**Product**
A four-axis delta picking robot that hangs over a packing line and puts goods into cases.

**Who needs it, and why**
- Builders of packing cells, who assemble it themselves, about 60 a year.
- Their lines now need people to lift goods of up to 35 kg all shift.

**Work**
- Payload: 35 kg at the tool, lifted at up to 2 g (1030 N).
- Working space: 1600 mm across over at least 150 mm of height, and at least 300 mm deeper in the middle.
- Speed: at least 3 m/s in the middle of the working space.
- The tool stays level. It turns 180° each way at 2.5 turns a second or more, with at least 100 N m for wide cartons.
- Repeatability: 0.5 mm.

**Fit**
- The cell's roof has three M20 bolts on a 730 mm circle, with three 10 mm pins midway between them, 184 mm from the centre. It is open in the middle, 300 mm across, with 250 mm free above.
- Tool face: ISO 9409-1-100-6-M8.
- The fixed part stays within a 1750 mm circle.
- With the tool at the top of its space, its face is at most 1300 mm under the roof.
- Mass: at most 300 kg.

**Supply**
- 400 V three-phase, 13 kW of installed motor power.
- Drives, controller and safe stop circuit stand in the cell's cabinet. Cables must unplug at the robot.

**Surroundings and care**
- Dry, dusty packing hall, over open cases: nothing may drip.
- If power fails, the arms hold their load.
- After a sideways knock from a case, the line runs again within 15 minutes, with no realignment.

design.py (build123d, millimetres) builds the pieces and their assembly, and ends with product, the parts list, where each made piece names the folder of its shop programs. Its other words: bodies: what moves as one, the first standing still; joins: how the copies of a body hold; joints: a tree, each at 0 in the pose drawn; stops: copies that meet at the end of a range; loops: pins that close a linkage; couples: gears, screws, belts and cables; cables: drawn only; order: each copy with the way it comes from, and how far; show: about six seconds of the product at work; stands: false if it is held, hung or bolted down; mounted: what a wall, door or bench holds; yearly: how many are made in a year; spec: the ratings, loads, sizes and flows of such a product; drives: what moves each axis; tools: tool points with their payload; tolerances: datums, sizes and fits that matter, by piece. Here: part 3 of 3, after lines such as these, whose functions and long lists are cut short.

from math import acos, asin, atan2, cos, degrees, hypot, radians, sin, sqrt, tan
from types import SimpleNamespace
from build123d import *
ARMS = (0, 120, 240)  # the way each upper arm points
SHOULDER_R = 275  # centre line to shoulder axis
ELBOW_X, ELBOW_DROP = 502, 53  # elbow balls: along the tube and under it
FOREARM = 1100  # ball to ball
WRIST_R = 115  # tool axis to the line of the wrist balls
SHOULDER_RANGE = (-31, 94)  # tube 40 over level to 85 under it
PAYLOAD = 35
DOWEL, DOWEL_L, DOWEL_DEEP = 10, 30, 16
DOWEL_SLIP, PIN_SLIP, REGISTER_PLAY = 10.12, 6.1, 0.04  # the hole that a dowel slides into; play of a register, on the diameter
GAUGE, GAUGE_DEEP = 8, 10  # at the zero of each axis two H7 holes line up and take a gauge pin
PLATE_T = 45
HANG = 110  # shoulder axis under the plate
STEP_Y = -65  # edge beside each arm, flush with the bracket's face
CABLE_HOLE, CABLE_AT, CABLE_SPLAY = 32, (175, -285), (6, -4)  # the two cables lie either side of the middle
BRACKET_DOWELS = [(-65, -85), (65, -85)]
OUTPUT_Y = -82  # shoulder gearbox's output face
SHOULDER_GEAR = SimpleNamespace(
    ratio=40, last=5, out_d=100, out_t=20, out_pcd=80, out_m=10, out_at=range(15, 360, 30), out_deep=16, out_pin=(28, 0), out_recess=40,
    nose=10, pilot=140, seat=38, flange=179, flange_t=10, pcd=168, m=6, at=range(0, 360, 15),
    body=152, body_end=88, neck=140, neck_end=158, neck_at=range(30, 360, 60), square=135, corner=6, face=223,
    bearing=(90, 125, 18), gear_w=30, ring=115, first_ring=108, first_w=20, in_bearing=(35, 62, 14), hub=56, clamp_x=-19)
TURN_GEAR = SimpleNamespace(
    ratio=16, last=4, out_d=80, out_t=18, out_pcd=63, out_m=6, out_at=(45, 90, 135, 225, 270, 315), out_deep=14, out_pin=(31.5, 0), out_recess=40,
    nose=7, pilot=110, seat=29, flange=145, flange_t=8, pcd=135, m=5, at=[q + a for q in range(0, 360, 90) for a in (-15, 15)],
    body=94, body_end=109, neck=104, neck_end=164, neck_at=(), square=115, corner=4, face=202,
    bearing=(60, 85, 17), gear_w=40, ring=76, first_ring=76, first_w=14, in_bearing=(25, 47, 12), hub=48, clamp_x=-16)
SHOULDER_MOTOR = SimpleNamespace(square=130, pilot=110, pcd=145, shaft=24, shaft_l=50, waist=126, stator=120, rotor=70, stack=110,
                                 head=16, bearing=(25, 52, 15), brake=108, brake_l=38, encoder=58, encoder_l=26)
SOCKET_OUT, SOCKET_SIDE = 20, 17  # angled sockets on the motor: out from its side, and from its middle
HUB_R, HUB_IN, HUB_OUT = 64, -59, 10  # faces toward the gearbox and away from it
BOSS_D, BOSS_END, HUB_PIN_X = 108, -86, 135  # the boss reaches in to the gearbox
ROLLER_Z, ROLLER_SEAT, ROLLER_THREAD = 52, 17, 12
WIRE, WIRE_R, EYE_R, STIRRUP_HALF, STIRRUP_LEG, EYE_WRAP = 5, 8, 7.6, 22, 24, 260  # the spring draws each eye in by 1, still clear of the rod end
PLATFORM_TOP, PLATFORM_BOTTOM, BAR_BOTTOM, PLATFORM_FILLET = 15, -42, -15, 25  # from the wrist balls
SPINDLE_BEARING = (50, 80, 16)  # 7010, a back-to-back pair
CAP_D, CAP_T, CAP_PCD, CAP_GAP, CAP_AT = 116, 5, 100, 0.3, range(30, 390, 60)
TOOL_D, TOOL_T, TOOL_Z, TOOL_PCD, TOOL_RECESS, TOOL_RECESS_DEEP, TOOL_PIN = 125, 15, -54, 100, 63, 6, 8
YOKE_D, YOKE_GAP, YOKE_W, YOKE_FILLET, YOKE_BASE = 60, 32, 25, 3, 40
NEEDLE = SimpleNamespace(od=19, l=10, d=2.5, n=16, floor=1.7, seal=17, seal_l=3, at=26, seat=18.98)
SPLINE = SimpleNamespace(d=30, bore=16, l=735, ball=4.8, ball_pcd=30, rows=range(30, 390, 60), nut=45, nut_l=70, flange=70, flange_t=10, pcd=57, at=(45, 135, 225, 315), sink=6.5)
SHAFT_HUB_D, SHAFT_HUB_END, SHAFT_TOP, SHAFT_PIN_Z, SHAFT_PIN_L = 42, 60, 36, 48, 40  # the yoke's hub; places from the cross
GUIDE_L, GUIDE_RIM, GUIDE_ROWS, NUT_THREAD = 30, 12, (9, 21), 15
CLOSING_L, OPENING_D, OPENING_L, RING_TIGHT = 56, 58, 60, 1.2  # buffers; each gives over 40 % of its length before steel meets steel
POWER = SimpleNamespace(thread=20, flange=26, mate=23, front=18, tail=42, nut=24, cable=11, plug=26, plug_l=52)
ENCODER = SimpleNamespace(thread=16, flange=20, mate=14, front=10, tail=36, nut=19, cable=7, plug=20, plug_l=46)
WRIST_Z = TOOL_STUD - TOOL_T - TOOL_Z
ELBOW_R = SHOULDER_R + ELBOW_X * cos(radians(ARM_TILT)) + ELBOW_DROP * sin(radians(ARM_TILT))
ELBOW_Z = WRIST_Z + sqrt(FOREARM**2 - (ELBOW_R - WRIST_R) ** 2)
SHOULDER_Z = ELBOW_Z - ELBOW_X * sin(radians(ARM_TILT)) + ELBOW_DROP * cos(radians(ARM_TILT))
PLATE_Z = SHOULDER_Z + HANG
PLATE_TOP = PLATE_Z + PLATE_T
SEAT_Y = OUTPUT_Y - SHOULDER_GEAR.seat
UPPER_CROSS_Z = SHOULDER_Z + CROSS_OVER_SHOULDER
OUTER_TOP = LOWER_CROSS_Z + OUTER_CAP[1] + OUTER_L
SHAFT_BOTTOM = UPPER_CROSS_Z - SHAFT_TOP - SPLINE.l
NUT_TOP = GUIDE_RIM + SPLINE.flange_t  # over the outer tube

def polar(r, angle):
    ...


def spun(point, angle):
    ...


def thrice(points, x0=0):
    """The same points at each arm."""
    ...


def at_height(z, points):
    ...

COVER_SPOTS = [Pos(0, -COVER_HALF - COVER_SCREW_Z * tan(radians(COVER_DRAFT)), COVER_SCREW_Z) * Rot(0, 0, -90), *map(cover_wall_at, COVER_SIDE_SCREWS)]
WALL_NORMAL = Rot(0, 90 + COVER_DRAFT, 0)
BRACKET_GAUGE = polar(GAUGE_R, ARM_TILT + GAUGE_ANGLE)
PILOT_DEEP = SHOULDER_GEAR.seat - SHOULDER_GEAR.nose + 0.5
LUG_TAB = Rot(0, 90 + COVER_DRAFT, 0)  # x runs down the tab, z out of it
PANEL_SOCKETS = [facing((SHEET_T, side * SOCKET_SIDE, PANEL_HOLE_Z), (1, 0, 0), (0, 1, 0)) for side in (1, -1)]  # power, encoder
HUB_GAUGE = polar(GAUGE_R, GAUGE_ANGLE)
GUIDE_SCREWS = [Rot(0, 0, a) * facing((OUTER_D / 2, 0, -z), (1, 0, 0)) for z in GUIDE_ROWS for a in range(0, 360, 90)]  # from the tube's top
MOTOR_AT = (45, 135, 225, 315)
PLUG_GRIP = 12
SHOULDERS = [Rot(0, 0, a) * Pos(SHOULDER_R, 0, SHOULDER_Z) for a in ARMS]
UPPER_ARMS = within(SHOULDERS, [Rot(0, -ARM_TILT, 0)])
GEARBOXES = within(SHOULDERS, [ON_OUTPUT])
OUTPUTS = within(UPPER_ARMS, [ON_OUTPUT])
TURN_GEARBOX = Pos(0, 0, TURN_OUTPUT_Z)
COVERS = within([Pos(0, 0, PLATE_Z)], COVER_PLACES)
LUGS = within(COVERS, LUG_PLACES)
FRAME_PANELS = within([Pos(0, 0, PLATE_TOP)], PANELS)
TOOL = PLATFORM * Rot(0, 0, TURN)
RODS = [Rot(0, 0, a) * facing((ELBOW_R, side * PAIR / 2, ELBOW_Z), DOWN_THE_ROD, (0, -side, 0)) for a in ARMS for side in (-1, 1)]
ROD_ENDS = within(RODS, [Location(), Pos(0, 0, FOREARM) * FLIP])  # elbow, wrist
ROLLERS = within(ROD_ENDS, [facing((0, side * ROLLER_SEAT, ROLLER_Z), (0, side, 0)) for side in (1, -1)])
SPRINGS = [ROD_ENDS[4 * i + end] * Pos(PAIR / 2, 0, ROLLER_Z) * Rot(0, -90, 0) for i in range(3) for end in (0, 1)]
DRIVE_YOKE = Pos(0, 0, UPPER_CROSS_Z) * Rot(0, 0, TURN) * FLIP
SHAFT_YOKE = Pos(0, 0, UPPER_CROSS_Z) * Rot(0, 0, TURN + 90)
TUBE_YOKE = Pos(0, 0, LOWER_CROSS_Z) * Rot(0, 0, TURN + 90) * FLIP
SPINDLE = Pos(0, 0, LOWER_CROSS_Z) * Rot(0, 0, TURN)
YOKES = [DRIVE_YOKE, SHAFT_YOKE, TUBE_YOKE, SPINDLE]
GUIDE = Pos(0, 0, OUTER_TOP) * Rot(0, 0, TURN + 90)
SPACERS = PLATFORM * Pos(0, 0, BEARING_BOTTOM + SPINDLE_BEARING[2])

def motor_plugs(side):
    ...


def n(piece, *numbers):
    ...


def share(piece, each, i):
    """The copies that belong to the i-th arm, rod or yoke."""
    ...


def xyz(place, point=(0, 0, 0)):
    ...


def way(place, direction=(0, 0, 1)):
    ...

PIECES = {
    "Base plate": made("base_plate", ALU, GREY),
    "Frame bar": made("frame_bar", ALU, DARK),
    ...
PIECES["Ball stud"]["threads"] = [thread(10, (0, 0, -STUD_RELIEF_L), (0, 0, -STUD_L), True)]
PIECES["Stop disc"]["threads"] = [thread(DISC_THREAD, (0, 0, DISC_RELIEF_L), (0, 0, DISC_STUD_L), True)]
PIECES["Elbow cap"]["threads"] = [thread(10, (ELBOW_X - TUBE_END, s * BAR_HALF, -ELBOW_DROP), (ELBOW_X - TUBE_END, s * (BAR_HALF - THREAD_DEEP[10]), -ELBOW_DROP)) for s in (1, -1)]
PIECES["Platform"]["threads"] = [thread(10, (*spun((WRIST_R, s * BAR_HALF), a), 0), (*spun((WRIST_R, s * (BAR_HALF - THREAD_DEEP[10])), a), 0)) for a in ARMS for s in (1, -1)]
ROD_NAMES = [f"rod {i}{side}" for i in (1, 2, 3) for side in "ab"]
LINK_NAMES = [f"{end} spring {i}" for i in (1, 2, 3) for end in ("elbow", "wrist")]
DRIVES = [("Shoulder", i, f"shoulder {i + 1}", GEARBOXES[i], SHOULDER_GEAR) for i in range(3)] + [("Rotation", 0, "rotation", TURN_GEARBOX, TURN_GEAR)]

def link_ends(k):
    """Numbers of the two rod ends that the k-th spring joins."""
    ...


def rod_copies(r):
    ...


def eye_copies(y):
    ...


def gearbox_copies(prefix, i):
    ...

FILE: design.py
def motor_copies(prefix, i):
    return [*(f"{prefix} motor {part}-{i + 1}" for part in ("housing", "cap", "stator", "rotor", "brake", "encoder")), *share(f"{prefix} motor bearing", 2, i)]


BODIES = {
    "base": ["Base plate-1"],
    **{f"upper arm {i + 1}": [*(f"{p}-{i + 1}" for p in ("Arm hub", "Arm tube", "Elbow cap", "Shoulder gearbox output", "Flange dowel")),
                              *share("Hub screw", 12, i), *share("Tube dowel", 2, i), *share("Ball stud", 2, i)] for i in range(3)},
    **{f"{joint} first stage": [f"{prefix} gearbox first stage-{i + 1}"] for prefix, i, joint, _, _ in DRIVES},
    **{f"{joint} rotor": [f"{prefix} motor rotor-{i + 1}", f"{prefix} gearbox input-{i + 1}", f"Clamp screw-{k + 1}"] for k, (prefix, i, joint, _, _) in enumerate(DRIVES)},
    **{name: rod_copies(r) for r, name in enumerate(ROD_NAMES)},
    **{name: [f"Spring-{k + 1}", *n("Stirrup", *link_ends(k))] for k, name in enumerate(LINK_NAMES)},
    "platform": ["Platform-1", "Bearing cap-1", "Outer spacer-1", *share("Cap screw, thread lock", 6, 0), *share("Ball stud", 6, 1), *n("Spindle bearing outer ring", 1, 2)],
    "drive yoke": ["Drive yoke-1", "Rotation gearbox output-1", "Flange dowel-4", *share("Yoke screw, thread lock", 6, 0), *eye_copies(0)],
    "upper cross": ["Cross-1"],
    "inner shaft": ["Spline shaft-1", "Shaft yoke-1", "Shaft pin-1", "Stop disc-1", "Closing buffer-1", *eye_copies(1)],
    "outer shaft": ["Outer tube-1", "Tube yoke-1", "Tube dowel-7", "Nut holder-1", "Spline nut-1", "Opening buffer-1",
                    *share("Guide screw, thread lock", 8, 0), *share("Nut screw, thread lock", 4, 0), *eye_copies(2)],
    "lower cross": ["Cross-2"],
    "spindle": ["Spindle-1", "Tool flange-1", "Inner spacer-1", "Flange dowel-5", *n("Spindle bearing inner ring", 1, 2), *share("Flange screw, thread lock", 5, 0),
                *share("Tool stud, thread lock", 6, 0), *eye_copies(3)],
}

JOINS = [
    *([f"Dowel-{k + 1}", f"Gearbox bracket-{k // 2 + 1}", "press"] for k in range(6)),
    *([f"Dowel-{k + 7}", f"Frame bar-{k % 3 + 1}", "press"] for k in range(6)),
    # Hubs and drive yoke take their dowels on the bench, backed by an anvil; no press force goes through a gearbox's bearings
    *([f"Flange dowel-{k + 1}", part, "press"] for k, part in enumerate([*n("Arm hub", 1, 2, 3), "Drive yoke-1", "Spindle-1"])),
    *([f"Stop buffer-{k + 1}", f"Gearbox bracket-{k // 2 + 1}", "glue"] for k in range(6)),
    *([f"Cable grommet-{k}", "Base plate-1", "press"] for k in (1, 2, 3)),
    *([f"Lug nut-{k}", f"Cover lug-{k}", "press"] for k in range(1, 10)),
    *([f"{prefix} motor rotor-{i + 1}", f"{prefix} gearbox input-{i + 1}", "clamp"] for prefix, i, *_ in DRIVES),
    *([f"Access plug-{k + 1}", f"{prefix} gearbox adapter-{i + 1}", "press"] for k, (prefix, i, *_) in enumerate(DRIVES)),
    # A plug is pushed on, then held by its screwed ring
    *([f"{plug} plug-{k + 1}", f"{prefix} motor cap-{i + 1}", "press"] for plug in ("Power", "Encoder") for k, (prefix, i, *_) in enumerate(DRIVES)),
    *([f"Arm tube-{k}", f"{part}-{k}", "glue"] for k in (1, 2, 3) for part in ("Arm hub", "Elbow cap")),
    *([f"Tube dowel-{k + 1}", f"{('Arm hub', 'Elbow cap')[k % 2]}-{k // 2 + 1}", "press"] for k in range(6)),
    # A forearm cures on two master balls, which set its length and turn both cups the same way
    *([f"Rod end-{k + 1}", f"Forearm tube-{k // 2 + 1}", "glue"] for k in range(12)),
    *([f"Ball cup-{k}", f"Rod end-{k}", "press"] for k in range(1, 13)),
    *([f"Spring-{k + 1}", f"Stirrup-{end}", "linked"] for k in range(6) for end in link_ends(k)),
    *([f"Needle bearing-{k + 1}", ("Drive yoke-1", "Shaft yoke-1", "Tube yoke-1", "Spindle-1")[k // 2], "press"] for k in range(8)),
    # The outer rings are a transition fit (JS6), clamped by the cap
    *([f"Spindle bearing {ring} ring-{k}", seat, "press"] for ring, seat in (("outer", "Platform-1"), ("inner", "Spindle-1")) for k in (1, 2)),
    # The spline shaft slides into its yoke wet with retaining compound; the pin, pressed through before that cures, clocks it and sets its depth
    ["Spline shaft-1", "Shaft yoke-1", "glue"], *([part, "Shaft yoke-1", "press"] for part in ("Shaft pin-1", "Closing buffer-1")),
    ["Tube yoke-1", "Outer tube-1", "glue"], ["Tube dowel-7", "Tube yoke-1", "press"], ["Opening buffer-1", "Spline nut-1", "press"],
]


def hinge(name, on, moves, place, axis=(0, 0, 1), **more):
    return {"name": name, "type": "hinge", "on": on, "moves": moves, "at": xyz(place), "axis": way(place, axis), **more}


X, Y = (1, 0, 0), (0, 1, 0)
BALL_RANGE = {"tilt": [-48, 48], "lean": [-48, 48], "turn": [-130, 130]}
CARDAN_RANGE = [-55, 55]
MIDWAY = 20  # a shoulder reaches both its ends with the other two part way down
# The telescope spans the envelope (1600 across from 850 to 1050 under the shoulders, down to 1400 in the middle), but not every mix of the shoulders' ranges.
# The cabinet's safe limits keep it inside, and hold it to 1 m/s in the last 100 mm of each end. From that speed, with all three drives pushing (7 kN),
# a buffer takes 180 J in 20 mm, at under 10 kN on a needle cup. The buffers are no stop for a runaway at full speed
CLOSED = OUTER_TOP + NUT_TOP - (UPPER_CROSS_Z - YOKE_BASE - CLOSING_L)
OPEN = OUTER_TOP - GUIDE_L - OPENING_L - SHAFT_BOTTOM

JOINTS = [
    *(hinge(f"shoulder {i + 1}", "base", f"upper arm {i + 1}", SHOULDERS[i] * Pos(0, OUTPUT_Y, 0), Y, range=list(SHOULDER_RANGE),
            after={f"shoulder {k + 1}": MIDWAY for k in range(3) if k != i}) for i in range(3)),
    hinge("rotation", "base", "drive yoke", TURN_GEARBOX, range=[-180, 180]),
    *(hinge(f"{joint} {part}", "base", f"{joint} {part}", place * Pos(0, 0, z), (0, 0, 1 if prefix == "Rotation" else -1))
      for prefix, _, joint, place, gear in DRIVES for part, z in (("first stage", gear.body_end), ("rotor", gear.face))),
    *({**hinge(f"elbow {name[-2:]}", f"upper arm {r // 2 + 1}", name, RODS[r], X, range=BALL_RANGE), "type": "ball"} for r, name in enumerate(ROD_NAMES)),
    {**hinge("wrist 1a", "rod 1a", "platform", ROD_ENDS[1], X, range=BALL_RANGE), "type": "ball"},
    *(hinge(name, ROD_NAMES[k // 2 * 2], name, ROD_ENDS[link_ends(k)[0] - 1] * Pos(0, 0, ROLLER_Z), Y, range=[-48, 48]) for k, name in enumerate(LINK_NAMES)),
    hinge("upper cardan a", "drive yoke", "upper cross", DRIVE_YOKE, X, range=CARDAN_RANGE),
    hinge("upper cardan b", "upper cross", "inner shaft", SHAFT_YOKE, X, range=CARDAN_RANGE),
    {**hinge("telescope", "inner shaft", "outer shaft", GUIDE, (0, 0, -1), range=[round(CLOSED, 2), round(OPEN, 2)]), "type": "slide"},
    hinge("spindle", "platform", "spindle", SPACERS),
    hinge("lower cardan", "spindle", "lower cross", SPINDLE, X, range=CARDAN_RANGE),
]

LOOPS = [
    *({"between": [name, "platform"], "type": "ball", "at": xyz(ROD_ENDS[2 * r + 1]), "axis": way(RODS[r], X)} for r, name in enumerate(ROD_NAMES) if r),
    *({"between": [name, ROD_NAMES[k // 2 * 2 + 1]], "at": xyz(end, (0, side * STIRRUP_HALF, ROLLER_Z)), "axis": way(end, Y)}
      for k, name in enumerate(LINK_NAMES) for end in [ROD_ENDS[link_ends(k)[1] - 1]] for side in (1, -1)),  # one pin at each roller
    *({"between": ["outer shaft", "lower cross"], "at": xyz(TUBE_YOKE, (side * (NEEDLE.at - NEEDLE.l / 2), 0, 0)), "axis": way(TUBE_YOKE, X)} for side in (1, -1)),  # one at each trunnion
]

COUPLES = [couple for prefix, i, joint, _, gear in DRIVES for couple in (
    {"follows": f"{joint} first stage", "drive": joint, "ratio": gear.last, "between": [f"{prefix} gearbox first stage-{i + 1}", f"{prefix} gearbox output-{i + 1}"], "unit": True},
    {"follows": f"{joint} rotor", "drive": f"{joint} first stage", "ratio": gear.ratio / gear.last, "between": [f"{prefix} gearbox input-{i + 1}", f"{prefix} gearbox first stage-{i + 1}"], "unit": True})]


def put(what, direction=None, travel=None):
    step = {"put": [what] if isinstance(what, str) else list(what)}
    return {**step, "from": list(direction), "travel": travel} if direction else step


def group(name, *steps):
    return {"group": name, "steps": list(steps)}


ABOVE, BELOW = (0, 0, 1), (0, 0, -1)


def drive_steps(k):
    """The motor, onto a gearbox that stands in its seat."""
    prefix, i, _, place, _ = DRIVES[k]
    back = way(place)
    return [put(motor_copies(prefix, i), back, 70), put(share("Motor screw", 4, k), back, 30),
            put(f"Clamp screw-{k + 1}", way(place, (0, -1, 0)), 100), put(f"Access plug-{k + 1}", way(place, (0, -1, 0)), 15),
            put([f"Power plug-{k + 1}", f"Encoder plug-{k + 1}"], way(place, BELOW), 14)]


def shoulder_steps(i):
    k, out, back = i + 1, way(SHOULDERS[i], Y), way(GEARBOXES[i])
    screws = dict(zip(SHOULDER_GEAR.at, share("Shoulder gearbox screw", len(SHOULDER_GEAR.at), i)))
    under_corners = [{"put": [screws.pop(a)], "path": [way(GEARBOXES[i], (0, 0, 90)), way(GEARBOXES[i], (0, 120 if a < 180 else -120, 0))]} for a in MOTOR_AT]
    return [group(f"bracket {k}", put(f"Gearbox bracket-{k}"), put(share("Dowel", 2, i), ABOVE, 20), put(share("Stop buffer", 2, i), out, 25),
                  put(gearbox_copies("Shoulder", i), back, 150), put(screws.values(), back, 210), *under_corners),
            put(f"@bracket {k}", BELOW, 40), put(share("Bracket washer", 6, i), ABOVE, 10), put(share("Bracket screw", 6, i), ABOVE, 75),
            *drive_steps(i), put(f"Cable grommet-{k}", BELOW, 16)]


def arm_steps(i):
    k, along, out = i + 1, way(UPPER_ARMS[i], X), way(UPPER_ARMS[i], Y)
    return [group(f"upper arm {k}", put(f"Arm hub-{k}"), put(f"Flange dowel-{k}", way(OUTPUTS[i]), 15),
                  put(f"Arm tube-{k}", along, 60), put(f"Elbow cap-{k}", along, 35), put(share("Tube dowel", 2, i), way(UPPER_ARMS[i], BELOW), 12),
                  put(f"Ball stud-{2 * k - 1}", way(OUTPUTS[i]), 22), put(f"Ball stud-{2 * k}", out, 22)),
            put(f"@upper arm {k}", out, 30), put(share("Hub screw", 12, i), out, 110)]


def rod_steps(r):
    ends = (2 * r, 2 * r + 1)
    return [group(ROD_NAMES[r], put(f"Forearm tube-{r + 1}"), *(put(f"Rod end-{e + 1}", way(ROD_ENDS[e], BELOW), 45) for e in ends),
                  put(n("Ball cup", *(e + 1 for e in ends)), way(RODS[r], X), 30), put(n("Stirrup", *(e + 1 for e in ends)), way(RODS[r], X), 30),
                  *(put(f"{part}-{k + 1}", way(ROLLERS[k]), 22) for k in range(4 * r, 4 * r + 4) for part in ("Roller", "Roller sleeve", "Roller screw, thread lock"))),
            put(f"@{ROD_NAMES[r]}", way(RODS[r], (-1, 0, 0)), 15)]


CROSS_SHIFT, CROSS_SWING, CROSS_PIVOT, FAR = 9.7, 28, (22, 0, 5.9), 10000  # the slide along the eyes is an arc about a far centre
CROSS_DRAW = [(11, CROSS_SWING), (8, 33), (40, 90)]  # then out of the fork: how far, and how steeply


def cross_steps(what, y):
    """A cross into the y-th yoke, then that yoke's cups and circlips: bench work, under a press.
    One trunnion goes aslant deep into its eye, the other swings down in line with its own, and the cross slides back to the middle."""
    yoke, out = YOKES[y], [way(YOKES[y], (side, 0, 0)) for side in (1, -1)]
    slide = {"at": xyz(yoke, (0, 0, -FAR)), "axis": way(yoke, Y), "angle": degrees(CROSS_SHIFT / FAR)}
    swing = {"at": xyz(yoke, CROSS_PIVOT), "lead": 0.36, "path": [way(yoke, (0, CROSS_SWING / 1000, 0)), *(way(yoke, (-x, 0, z)) for x, z in (polar(*move) for move in CROSS_DRAW))]}
    return [{**put(what), "turn": slide, **swing}, *(put(f"{part}-{2 * y + 1 + k}", out[k], 20) for k in range(2) for part in ("Needle bearing", "Circlip"))]


def panel_steps(k):
    front = way(FRAME_PANELS[k], X)
    return [group(f"panel {k + 1}", put(f"Socket panel-{k + 1}"), put([f"Power socket-{k + 1}", f"Encoder socket-{k + 1}"], front, 50),
                  put([f"Power socket nut-{k + 1}", f"Encoder socket nut-{k + 1}"], [-v for v in front], 50)),
            put(f"@panel {k + 1}", ABOVE, 30), put(share("Panel screw", 2, k), ABOVE, 14)]


def lug_steps(k):
    return [group(f"lug {k + 1}", put(f"Cover lug-{k + 1}"), put(f"Lug nut-{k + 1}", way(LUGS[k] * LUG_TAB), 5)),
            put(f"@lug {k + 1}", BELOW, 10), put(share("Lug screw", 2, k), BELOW, 14)]


def closing_steps(i):
    return [put(("Clear motor cover-1", "Motor cover-1", "Motor cover-2")[i], BELOW, 300),
            *(put(f"Cover screw-{3 * i + k + 1}", way(COVERS[i] * spot * WALL_NORMAL), 14) for k, spot in enumerate(COVER_SPOTS))]


ORDER = [
    put("Base plate-1"),
    *(step for k in range(9) for step in lug_steps(k)),
    *(step for i in range(3) for step in shoulder_steps(i)),
    # The upper cardan joint and the spline are built onto the rotation gearbox, and go through the plate with it
    group("rotation unit", put(gearbox_copies("Rotation", 0)),
          group("drive yoke", put("Drive yoke-1"), put("Flange dowel-4", ABOVE, 15)), put("@drive yoke", BELOW, 60), put(share("Yoke screw, thread lock", 6, 0), BELOW, 30),
          group("spline", put(["Spline shaft-1", "Spline nut-1"]), put("Nut holder-1", BELOW, 700), put(share("Nut screw, thread lock", 4, 0), ABOVE, 20),
                put("Opening buffer-1", BELOW, 650), put("Stop disc-1", BELOW, 30),
                group("shaft yoke", put("Shaft yoke-1"), put("Closing buffer-1", BELOW, 25)), put("@shaft yoke", ABOVE, 45), put("Shaft pin-1", way(SHAFT_YOKE, X), 55),
                *cross_steps("Cross-1", 1)),
          *cross_steps("@spline", 0)),
    put("@rotation unit", ABOVE, 950), put(share("Rotation gearbox screw", len(TURN_GEAR.at), 0), ABOVE, 30), *drive_steps(3),
    *(step for k in range(4) for step in panel_steps(k)),
    put("Earth washer-1", ABOVE, 5), put("Earth screw-1", ABOVE, 15),
    *(step for k in (1, 2, 3) for step in (group(f"bar {k}", put(f"Frame bar-{k}"), put(f"Dowel-{k + 6}", BELOW, 20), put(f"Dowel-{k + 9}", ABOVE, 20)), put(f"@bar {k}", ABOVE, 100))),
    put("Frame top-1", ABOVE, 260), put(share("Frame screw", 18, 0), ABOVE, 135),
    *(step for i in range(3) for step in arm_steps(i)),
    group("platform", put("Platform-1"), *(put(f"Ball stud-{r + 7}", way(RODS[r], (-1, 0, 0)), 22) for r in range(6)),
          put(["Spindle bearing outer ring-1", "Spindle bearing inner ring-1"], ABOVE, 50), put(["Outer spacer-1", "Inner spacer-1"], ABOVE, 35),
          put(["Spindle bearing outer ring-2", "Spindle bearing inner ring-2"], ABOVE, 25), put("Bearing cap-1", ABOVE, 10), put(share("Cap screw, thread lock", 6, 0), ABOVE, 20),
          group("spindle", put("Spindle-1"), put("Flange dowel-5", BELOW, 15)), put("@spindle", ABOVE, 70),
          group("tool flange", put("Tool flange-1"), put(share("Tool stud, thread lock", 6, 0), ABOVE, 40)),
          put("@tool flange", BELOW, 20), put(share("Flange screw, thread lock", 5, 0), BELOW, 30),
          group("outer tube", put("Outer tube-1"), put("Tube yoke-1", BELOW, 30), put("Tube dowel-7", way(TUBE_YOKE, X), 12), *cross_steps("Cross-2", 2)),
          *cross_steps("@outer tube", 3)),
    # For service the telescope parts at the guide screws, and the upper joint is swung aside to reach the yoke screws
    put("@platform", BELOW, 700), *(put(f"Guide screw, thread lock-{k + 1}", way(GUIDE * place), 14) for k, place in enumerate(GUIDE_SCREWS)),
    *(step for r in range(6) for step in rod_steps(r)),
    # Each spring is hooked into one stirrup and drawn to the other with a lever spreader, and unhooked so before a rod is taken off
    *(put(f"Spring-{k + 1}", way(SPRINGS[k], X), 30) for k in range(6)),
    # The cables are laid and plugged before the covers go on; the slit grommets close round them
    *(step for i in range(3) for step in closing_steps(i)),
]


def cable(d, finish, *points):
    return {"d": d, "finish": finish, "through": [["base", xyz(place, at), way(place, toward)] for place, at, toward in points]}


def motor_cable(k, side):
    """From a motor's plug to its socket in the frame."""
    kind, finish = (POWER, "#d9661a rubber") if side > 0 else (ENCODER, "#2f7d3b rubber")
    start = (motor_plugs(side)[k], (0, 0, kind.plug_l - PLUG_GRIP), ABOVE)
    socket = FRAME_PANELS[k] * PANEL_SOCKETS[side < 0]
    end = (socket, (0, 0, -kind.tail), ABOVE)
    if k == 3:
        return cable(kind.cable, "black rubber", start, (TURN_GEARBOX, (SOCKET_SIDE * side + 10, 78 + 8 * (side < 0), 150), (0.3, 0.1, -1)),
                     (TURN_GEARBOX, (85, 80 + 10 * side, 78), (1, -0.3, -0.3)), end)
    arm, (x, y) = Rot(0, 0, ARMS[k]), CABLE_AT
    hole_at = (x + side * CABLE_SPLAY[0], y + side * CABLE_SPLAY[1])
    return cable(kind.cable, finish, start, (arm, (SHOULDER_R - SHOULDER_MOTOR.square / 2 - SOCKET_OUT, y - 110, SHOULDER_Z + side * SOCKET_SIDE), Y),
                 (arm, (*hole_at, PLATE_Z - 5), ABOVE), (arm, (*hole_at, PLATE_TOP), ABOVE), end)


def pose(x, y, depth, turn):
    """Axis values that put the platform at x, y, that far under the shoulders."""
    move = {"rotation": turn}
    for i, a in enumerate(ARMS):
        out, side = spun((x, y), -a)
        out += WRIST_R - SHOULDER_R
        arm, reach = hypot(ELBOW_X, ELBOW_DROP), hypot(out, depth)
        drop = atan2(depth, out) - acos((reach**2 + side**2 + arm**2 - FOREARM**2) / (2 * arm * reach))
        move[f"shoulder {i + 1}"] = round(degrees(drop + atan2(ELBOW_Z - SHOULDER_Z, ELBOW_R - SHOULDER_R)), 1)
    return move


def held(datums, *features):
    return {"general": "ISO 2768-mK", "datums": [list(d) for d in datums], "features": [{"at": list(at), "size": size, "position": position} for at, size, position in features]}


PLATE_DOWELS = at_height(DOWEL_DEEP / 2, thrice(BRACKET_DOWELS, SHOULDER_R))
TOLERANCES = {
    "Base plate": held([(SHOULDER_R, SEAT_Y, 0), (0, 0, PLATE_T / 2), PLATE_DOWELS[0]], ((0, 0, PLATE_T / 2), "H7", 0.06), *((at, "H7", 0.06) for at in PLATE_DOWELS)),
    "Gearbox bracket": held([(0, SEAT_Y, HANG), *at_height(HANG - DOWEL_DEEP / 2, BRACKET_DOWELS)], ((0, SEAT_Y + PILOT_DEEP / 2, 0), "H7", 0.05),
                            ((BRACKET_GAUGE[0], (SEAT_Y + STEP_Y) / 2, BRACKET_GAUGE[1]), "H7", 0.03),
                            *((at, "H7", 0.03) for at in at_height(HANG - DOWEL_DEEP / 2, BRACKET_DOWELS))),
    "Arm hub": held([(0, OUTPUT_Y, 0), (0, (OUTPUT_Y + BOSS_END) / 2, 0)], ((HUB_GAUGE[0], HUB_IN + GAUGE_DEEP / 2, HUB_GAUGE[1]), "H7", 0.03)),
    "Platform": held([(CAP_D / 2, 0, PLATFORM_TOP), (SPINDLE_BEARING[1] / 2, 0, 0)], ((SPINDLE_BEARING[1] / 2, 0, 0), "JS6", 0.05)),
    "Shaft yoke": held([(0, (SPLINE.d + REGISTER_PLAY) / 2, -SHAFT_PIN_Z), (0, SHAFT_HUB_D / 2 - 2, -SHAFT_HUB_END)], (((SPLINE.d + SHAFT_HUB_D) / 4, 0, -SHAFT_PIN_Z), "H7", 0.05)),
}

PICK, PLACE, LOW, HIGH = (-520, -120), (480, 160), 1150, 960

product = {
    "name": "Four-axis delta picking robot",
    "yearly": 60,
    "pieces": PIECES,
    "bodies": BODIES,
    "joins": JOINS,
    "joints": JOINTS,
    "loops": LOOPS,
    "couples": COUPLES,
    "stops": [{"joint": "telescope", "at": round(CLOSED, 2), "between": ["Closing buffer-1", "Spline nut-1"]}, {"joint": "telescope", "at": round(OPEN, 2), "between": ["Stop disc-1", "Opening buffer-1"]}],
    # 13 N m x 40 x 0.94 and 3.2 N m x 16 x 0.94; the shoulders' peak is the gearbox's, the rotation's the cardan shaft's, and the drives limit the current to them
    "drives": [*({"joint": f"shoulder {k}", "by": [f"Shoulder motor stator-{k}", f"Shoulder motor rotor-{k}"], "rated": 485, "peak": 1100, "speed": 450, "brake": True} for k in (1, 2, 3)),
               {"joint": "rotation", "by": ["Rotation motor stator-1", "Rotation motor rotor-1"], "rated": 48, "peak": 120, "speed": 1125, "brake": True}],
    "tools": [{"on": "Tool flange-1", "at": xyz(TOOL, (0, 0, TOOL_Z)), "payload_kg": PAYLOAD}],
    # Drives with their fuses, controller and the two-channel stop circuit (torque off, brakes dropped) stand in a cabinet, whose cables plug into the four socket panels.
    # Earth: each motor by a core of its power cable, each panel by the shell of its power socket; plate and frame by the cabinet's 6 mm2 wire, whose ring goes under the earth screw.
    # 400 V three-phase from drives 1 to 3, 9 A rated and 27 A peak: shoulder motors, by the power cables (4 x 1.5 mm2, screened) and M23 sockets.
    # 400 V three-phase from drive 4, 2.3 A rated and 7 A peak: rotation motor, by its power cable.
    # 24 V, 1 A from each drive's brake output: that motor's brake, by the pair (2 x 0.75 mm2) in its power cable.
    # 10 V, 0.15 A from each drive's feedback input: that motor's absolute encoder and thermistor, by its encoder cable and M12 socket.
    "cables": [motor_cable(k, side) for k in range(4) for side in (1, -1)],
    "order": ORDER,
    "tolerances": TOLERANCES,
    "show": [{"move": pose(*at, depth, turn), "seconds": seconds} for at, depth, turn, seconds in (
        (PICK, HIGH, -90, 1), (PICK, LOW, -90, 0.6), (PICK, HIGH, -90, 0.6), ((0, 0), HIGH - 60, 0, 0.7), (PLACE, HIGH, 90, 0.7), (PLACE, LOW, 90, 0.6), (PLACE, HIGH, 90, 0.6), ((0, 0), SHOULDER_Z - WRIST_Z, 0, 1))],
    "stands": False,
    "mounted": ["Frame top-1"],
    "spec": {"grams": 270000, "volts": 400, "watts": 13000,  # the mass is an estimate: about 225 kg of mechanics, plus four motors
             "loads": [{"on": "Tool flange-1", "newtons": 1030, "way": list(BELOW), "at": xyz(TOOL, (0, 0, TOOL_Z))}]},  # the payload, lifted at 2 g
}
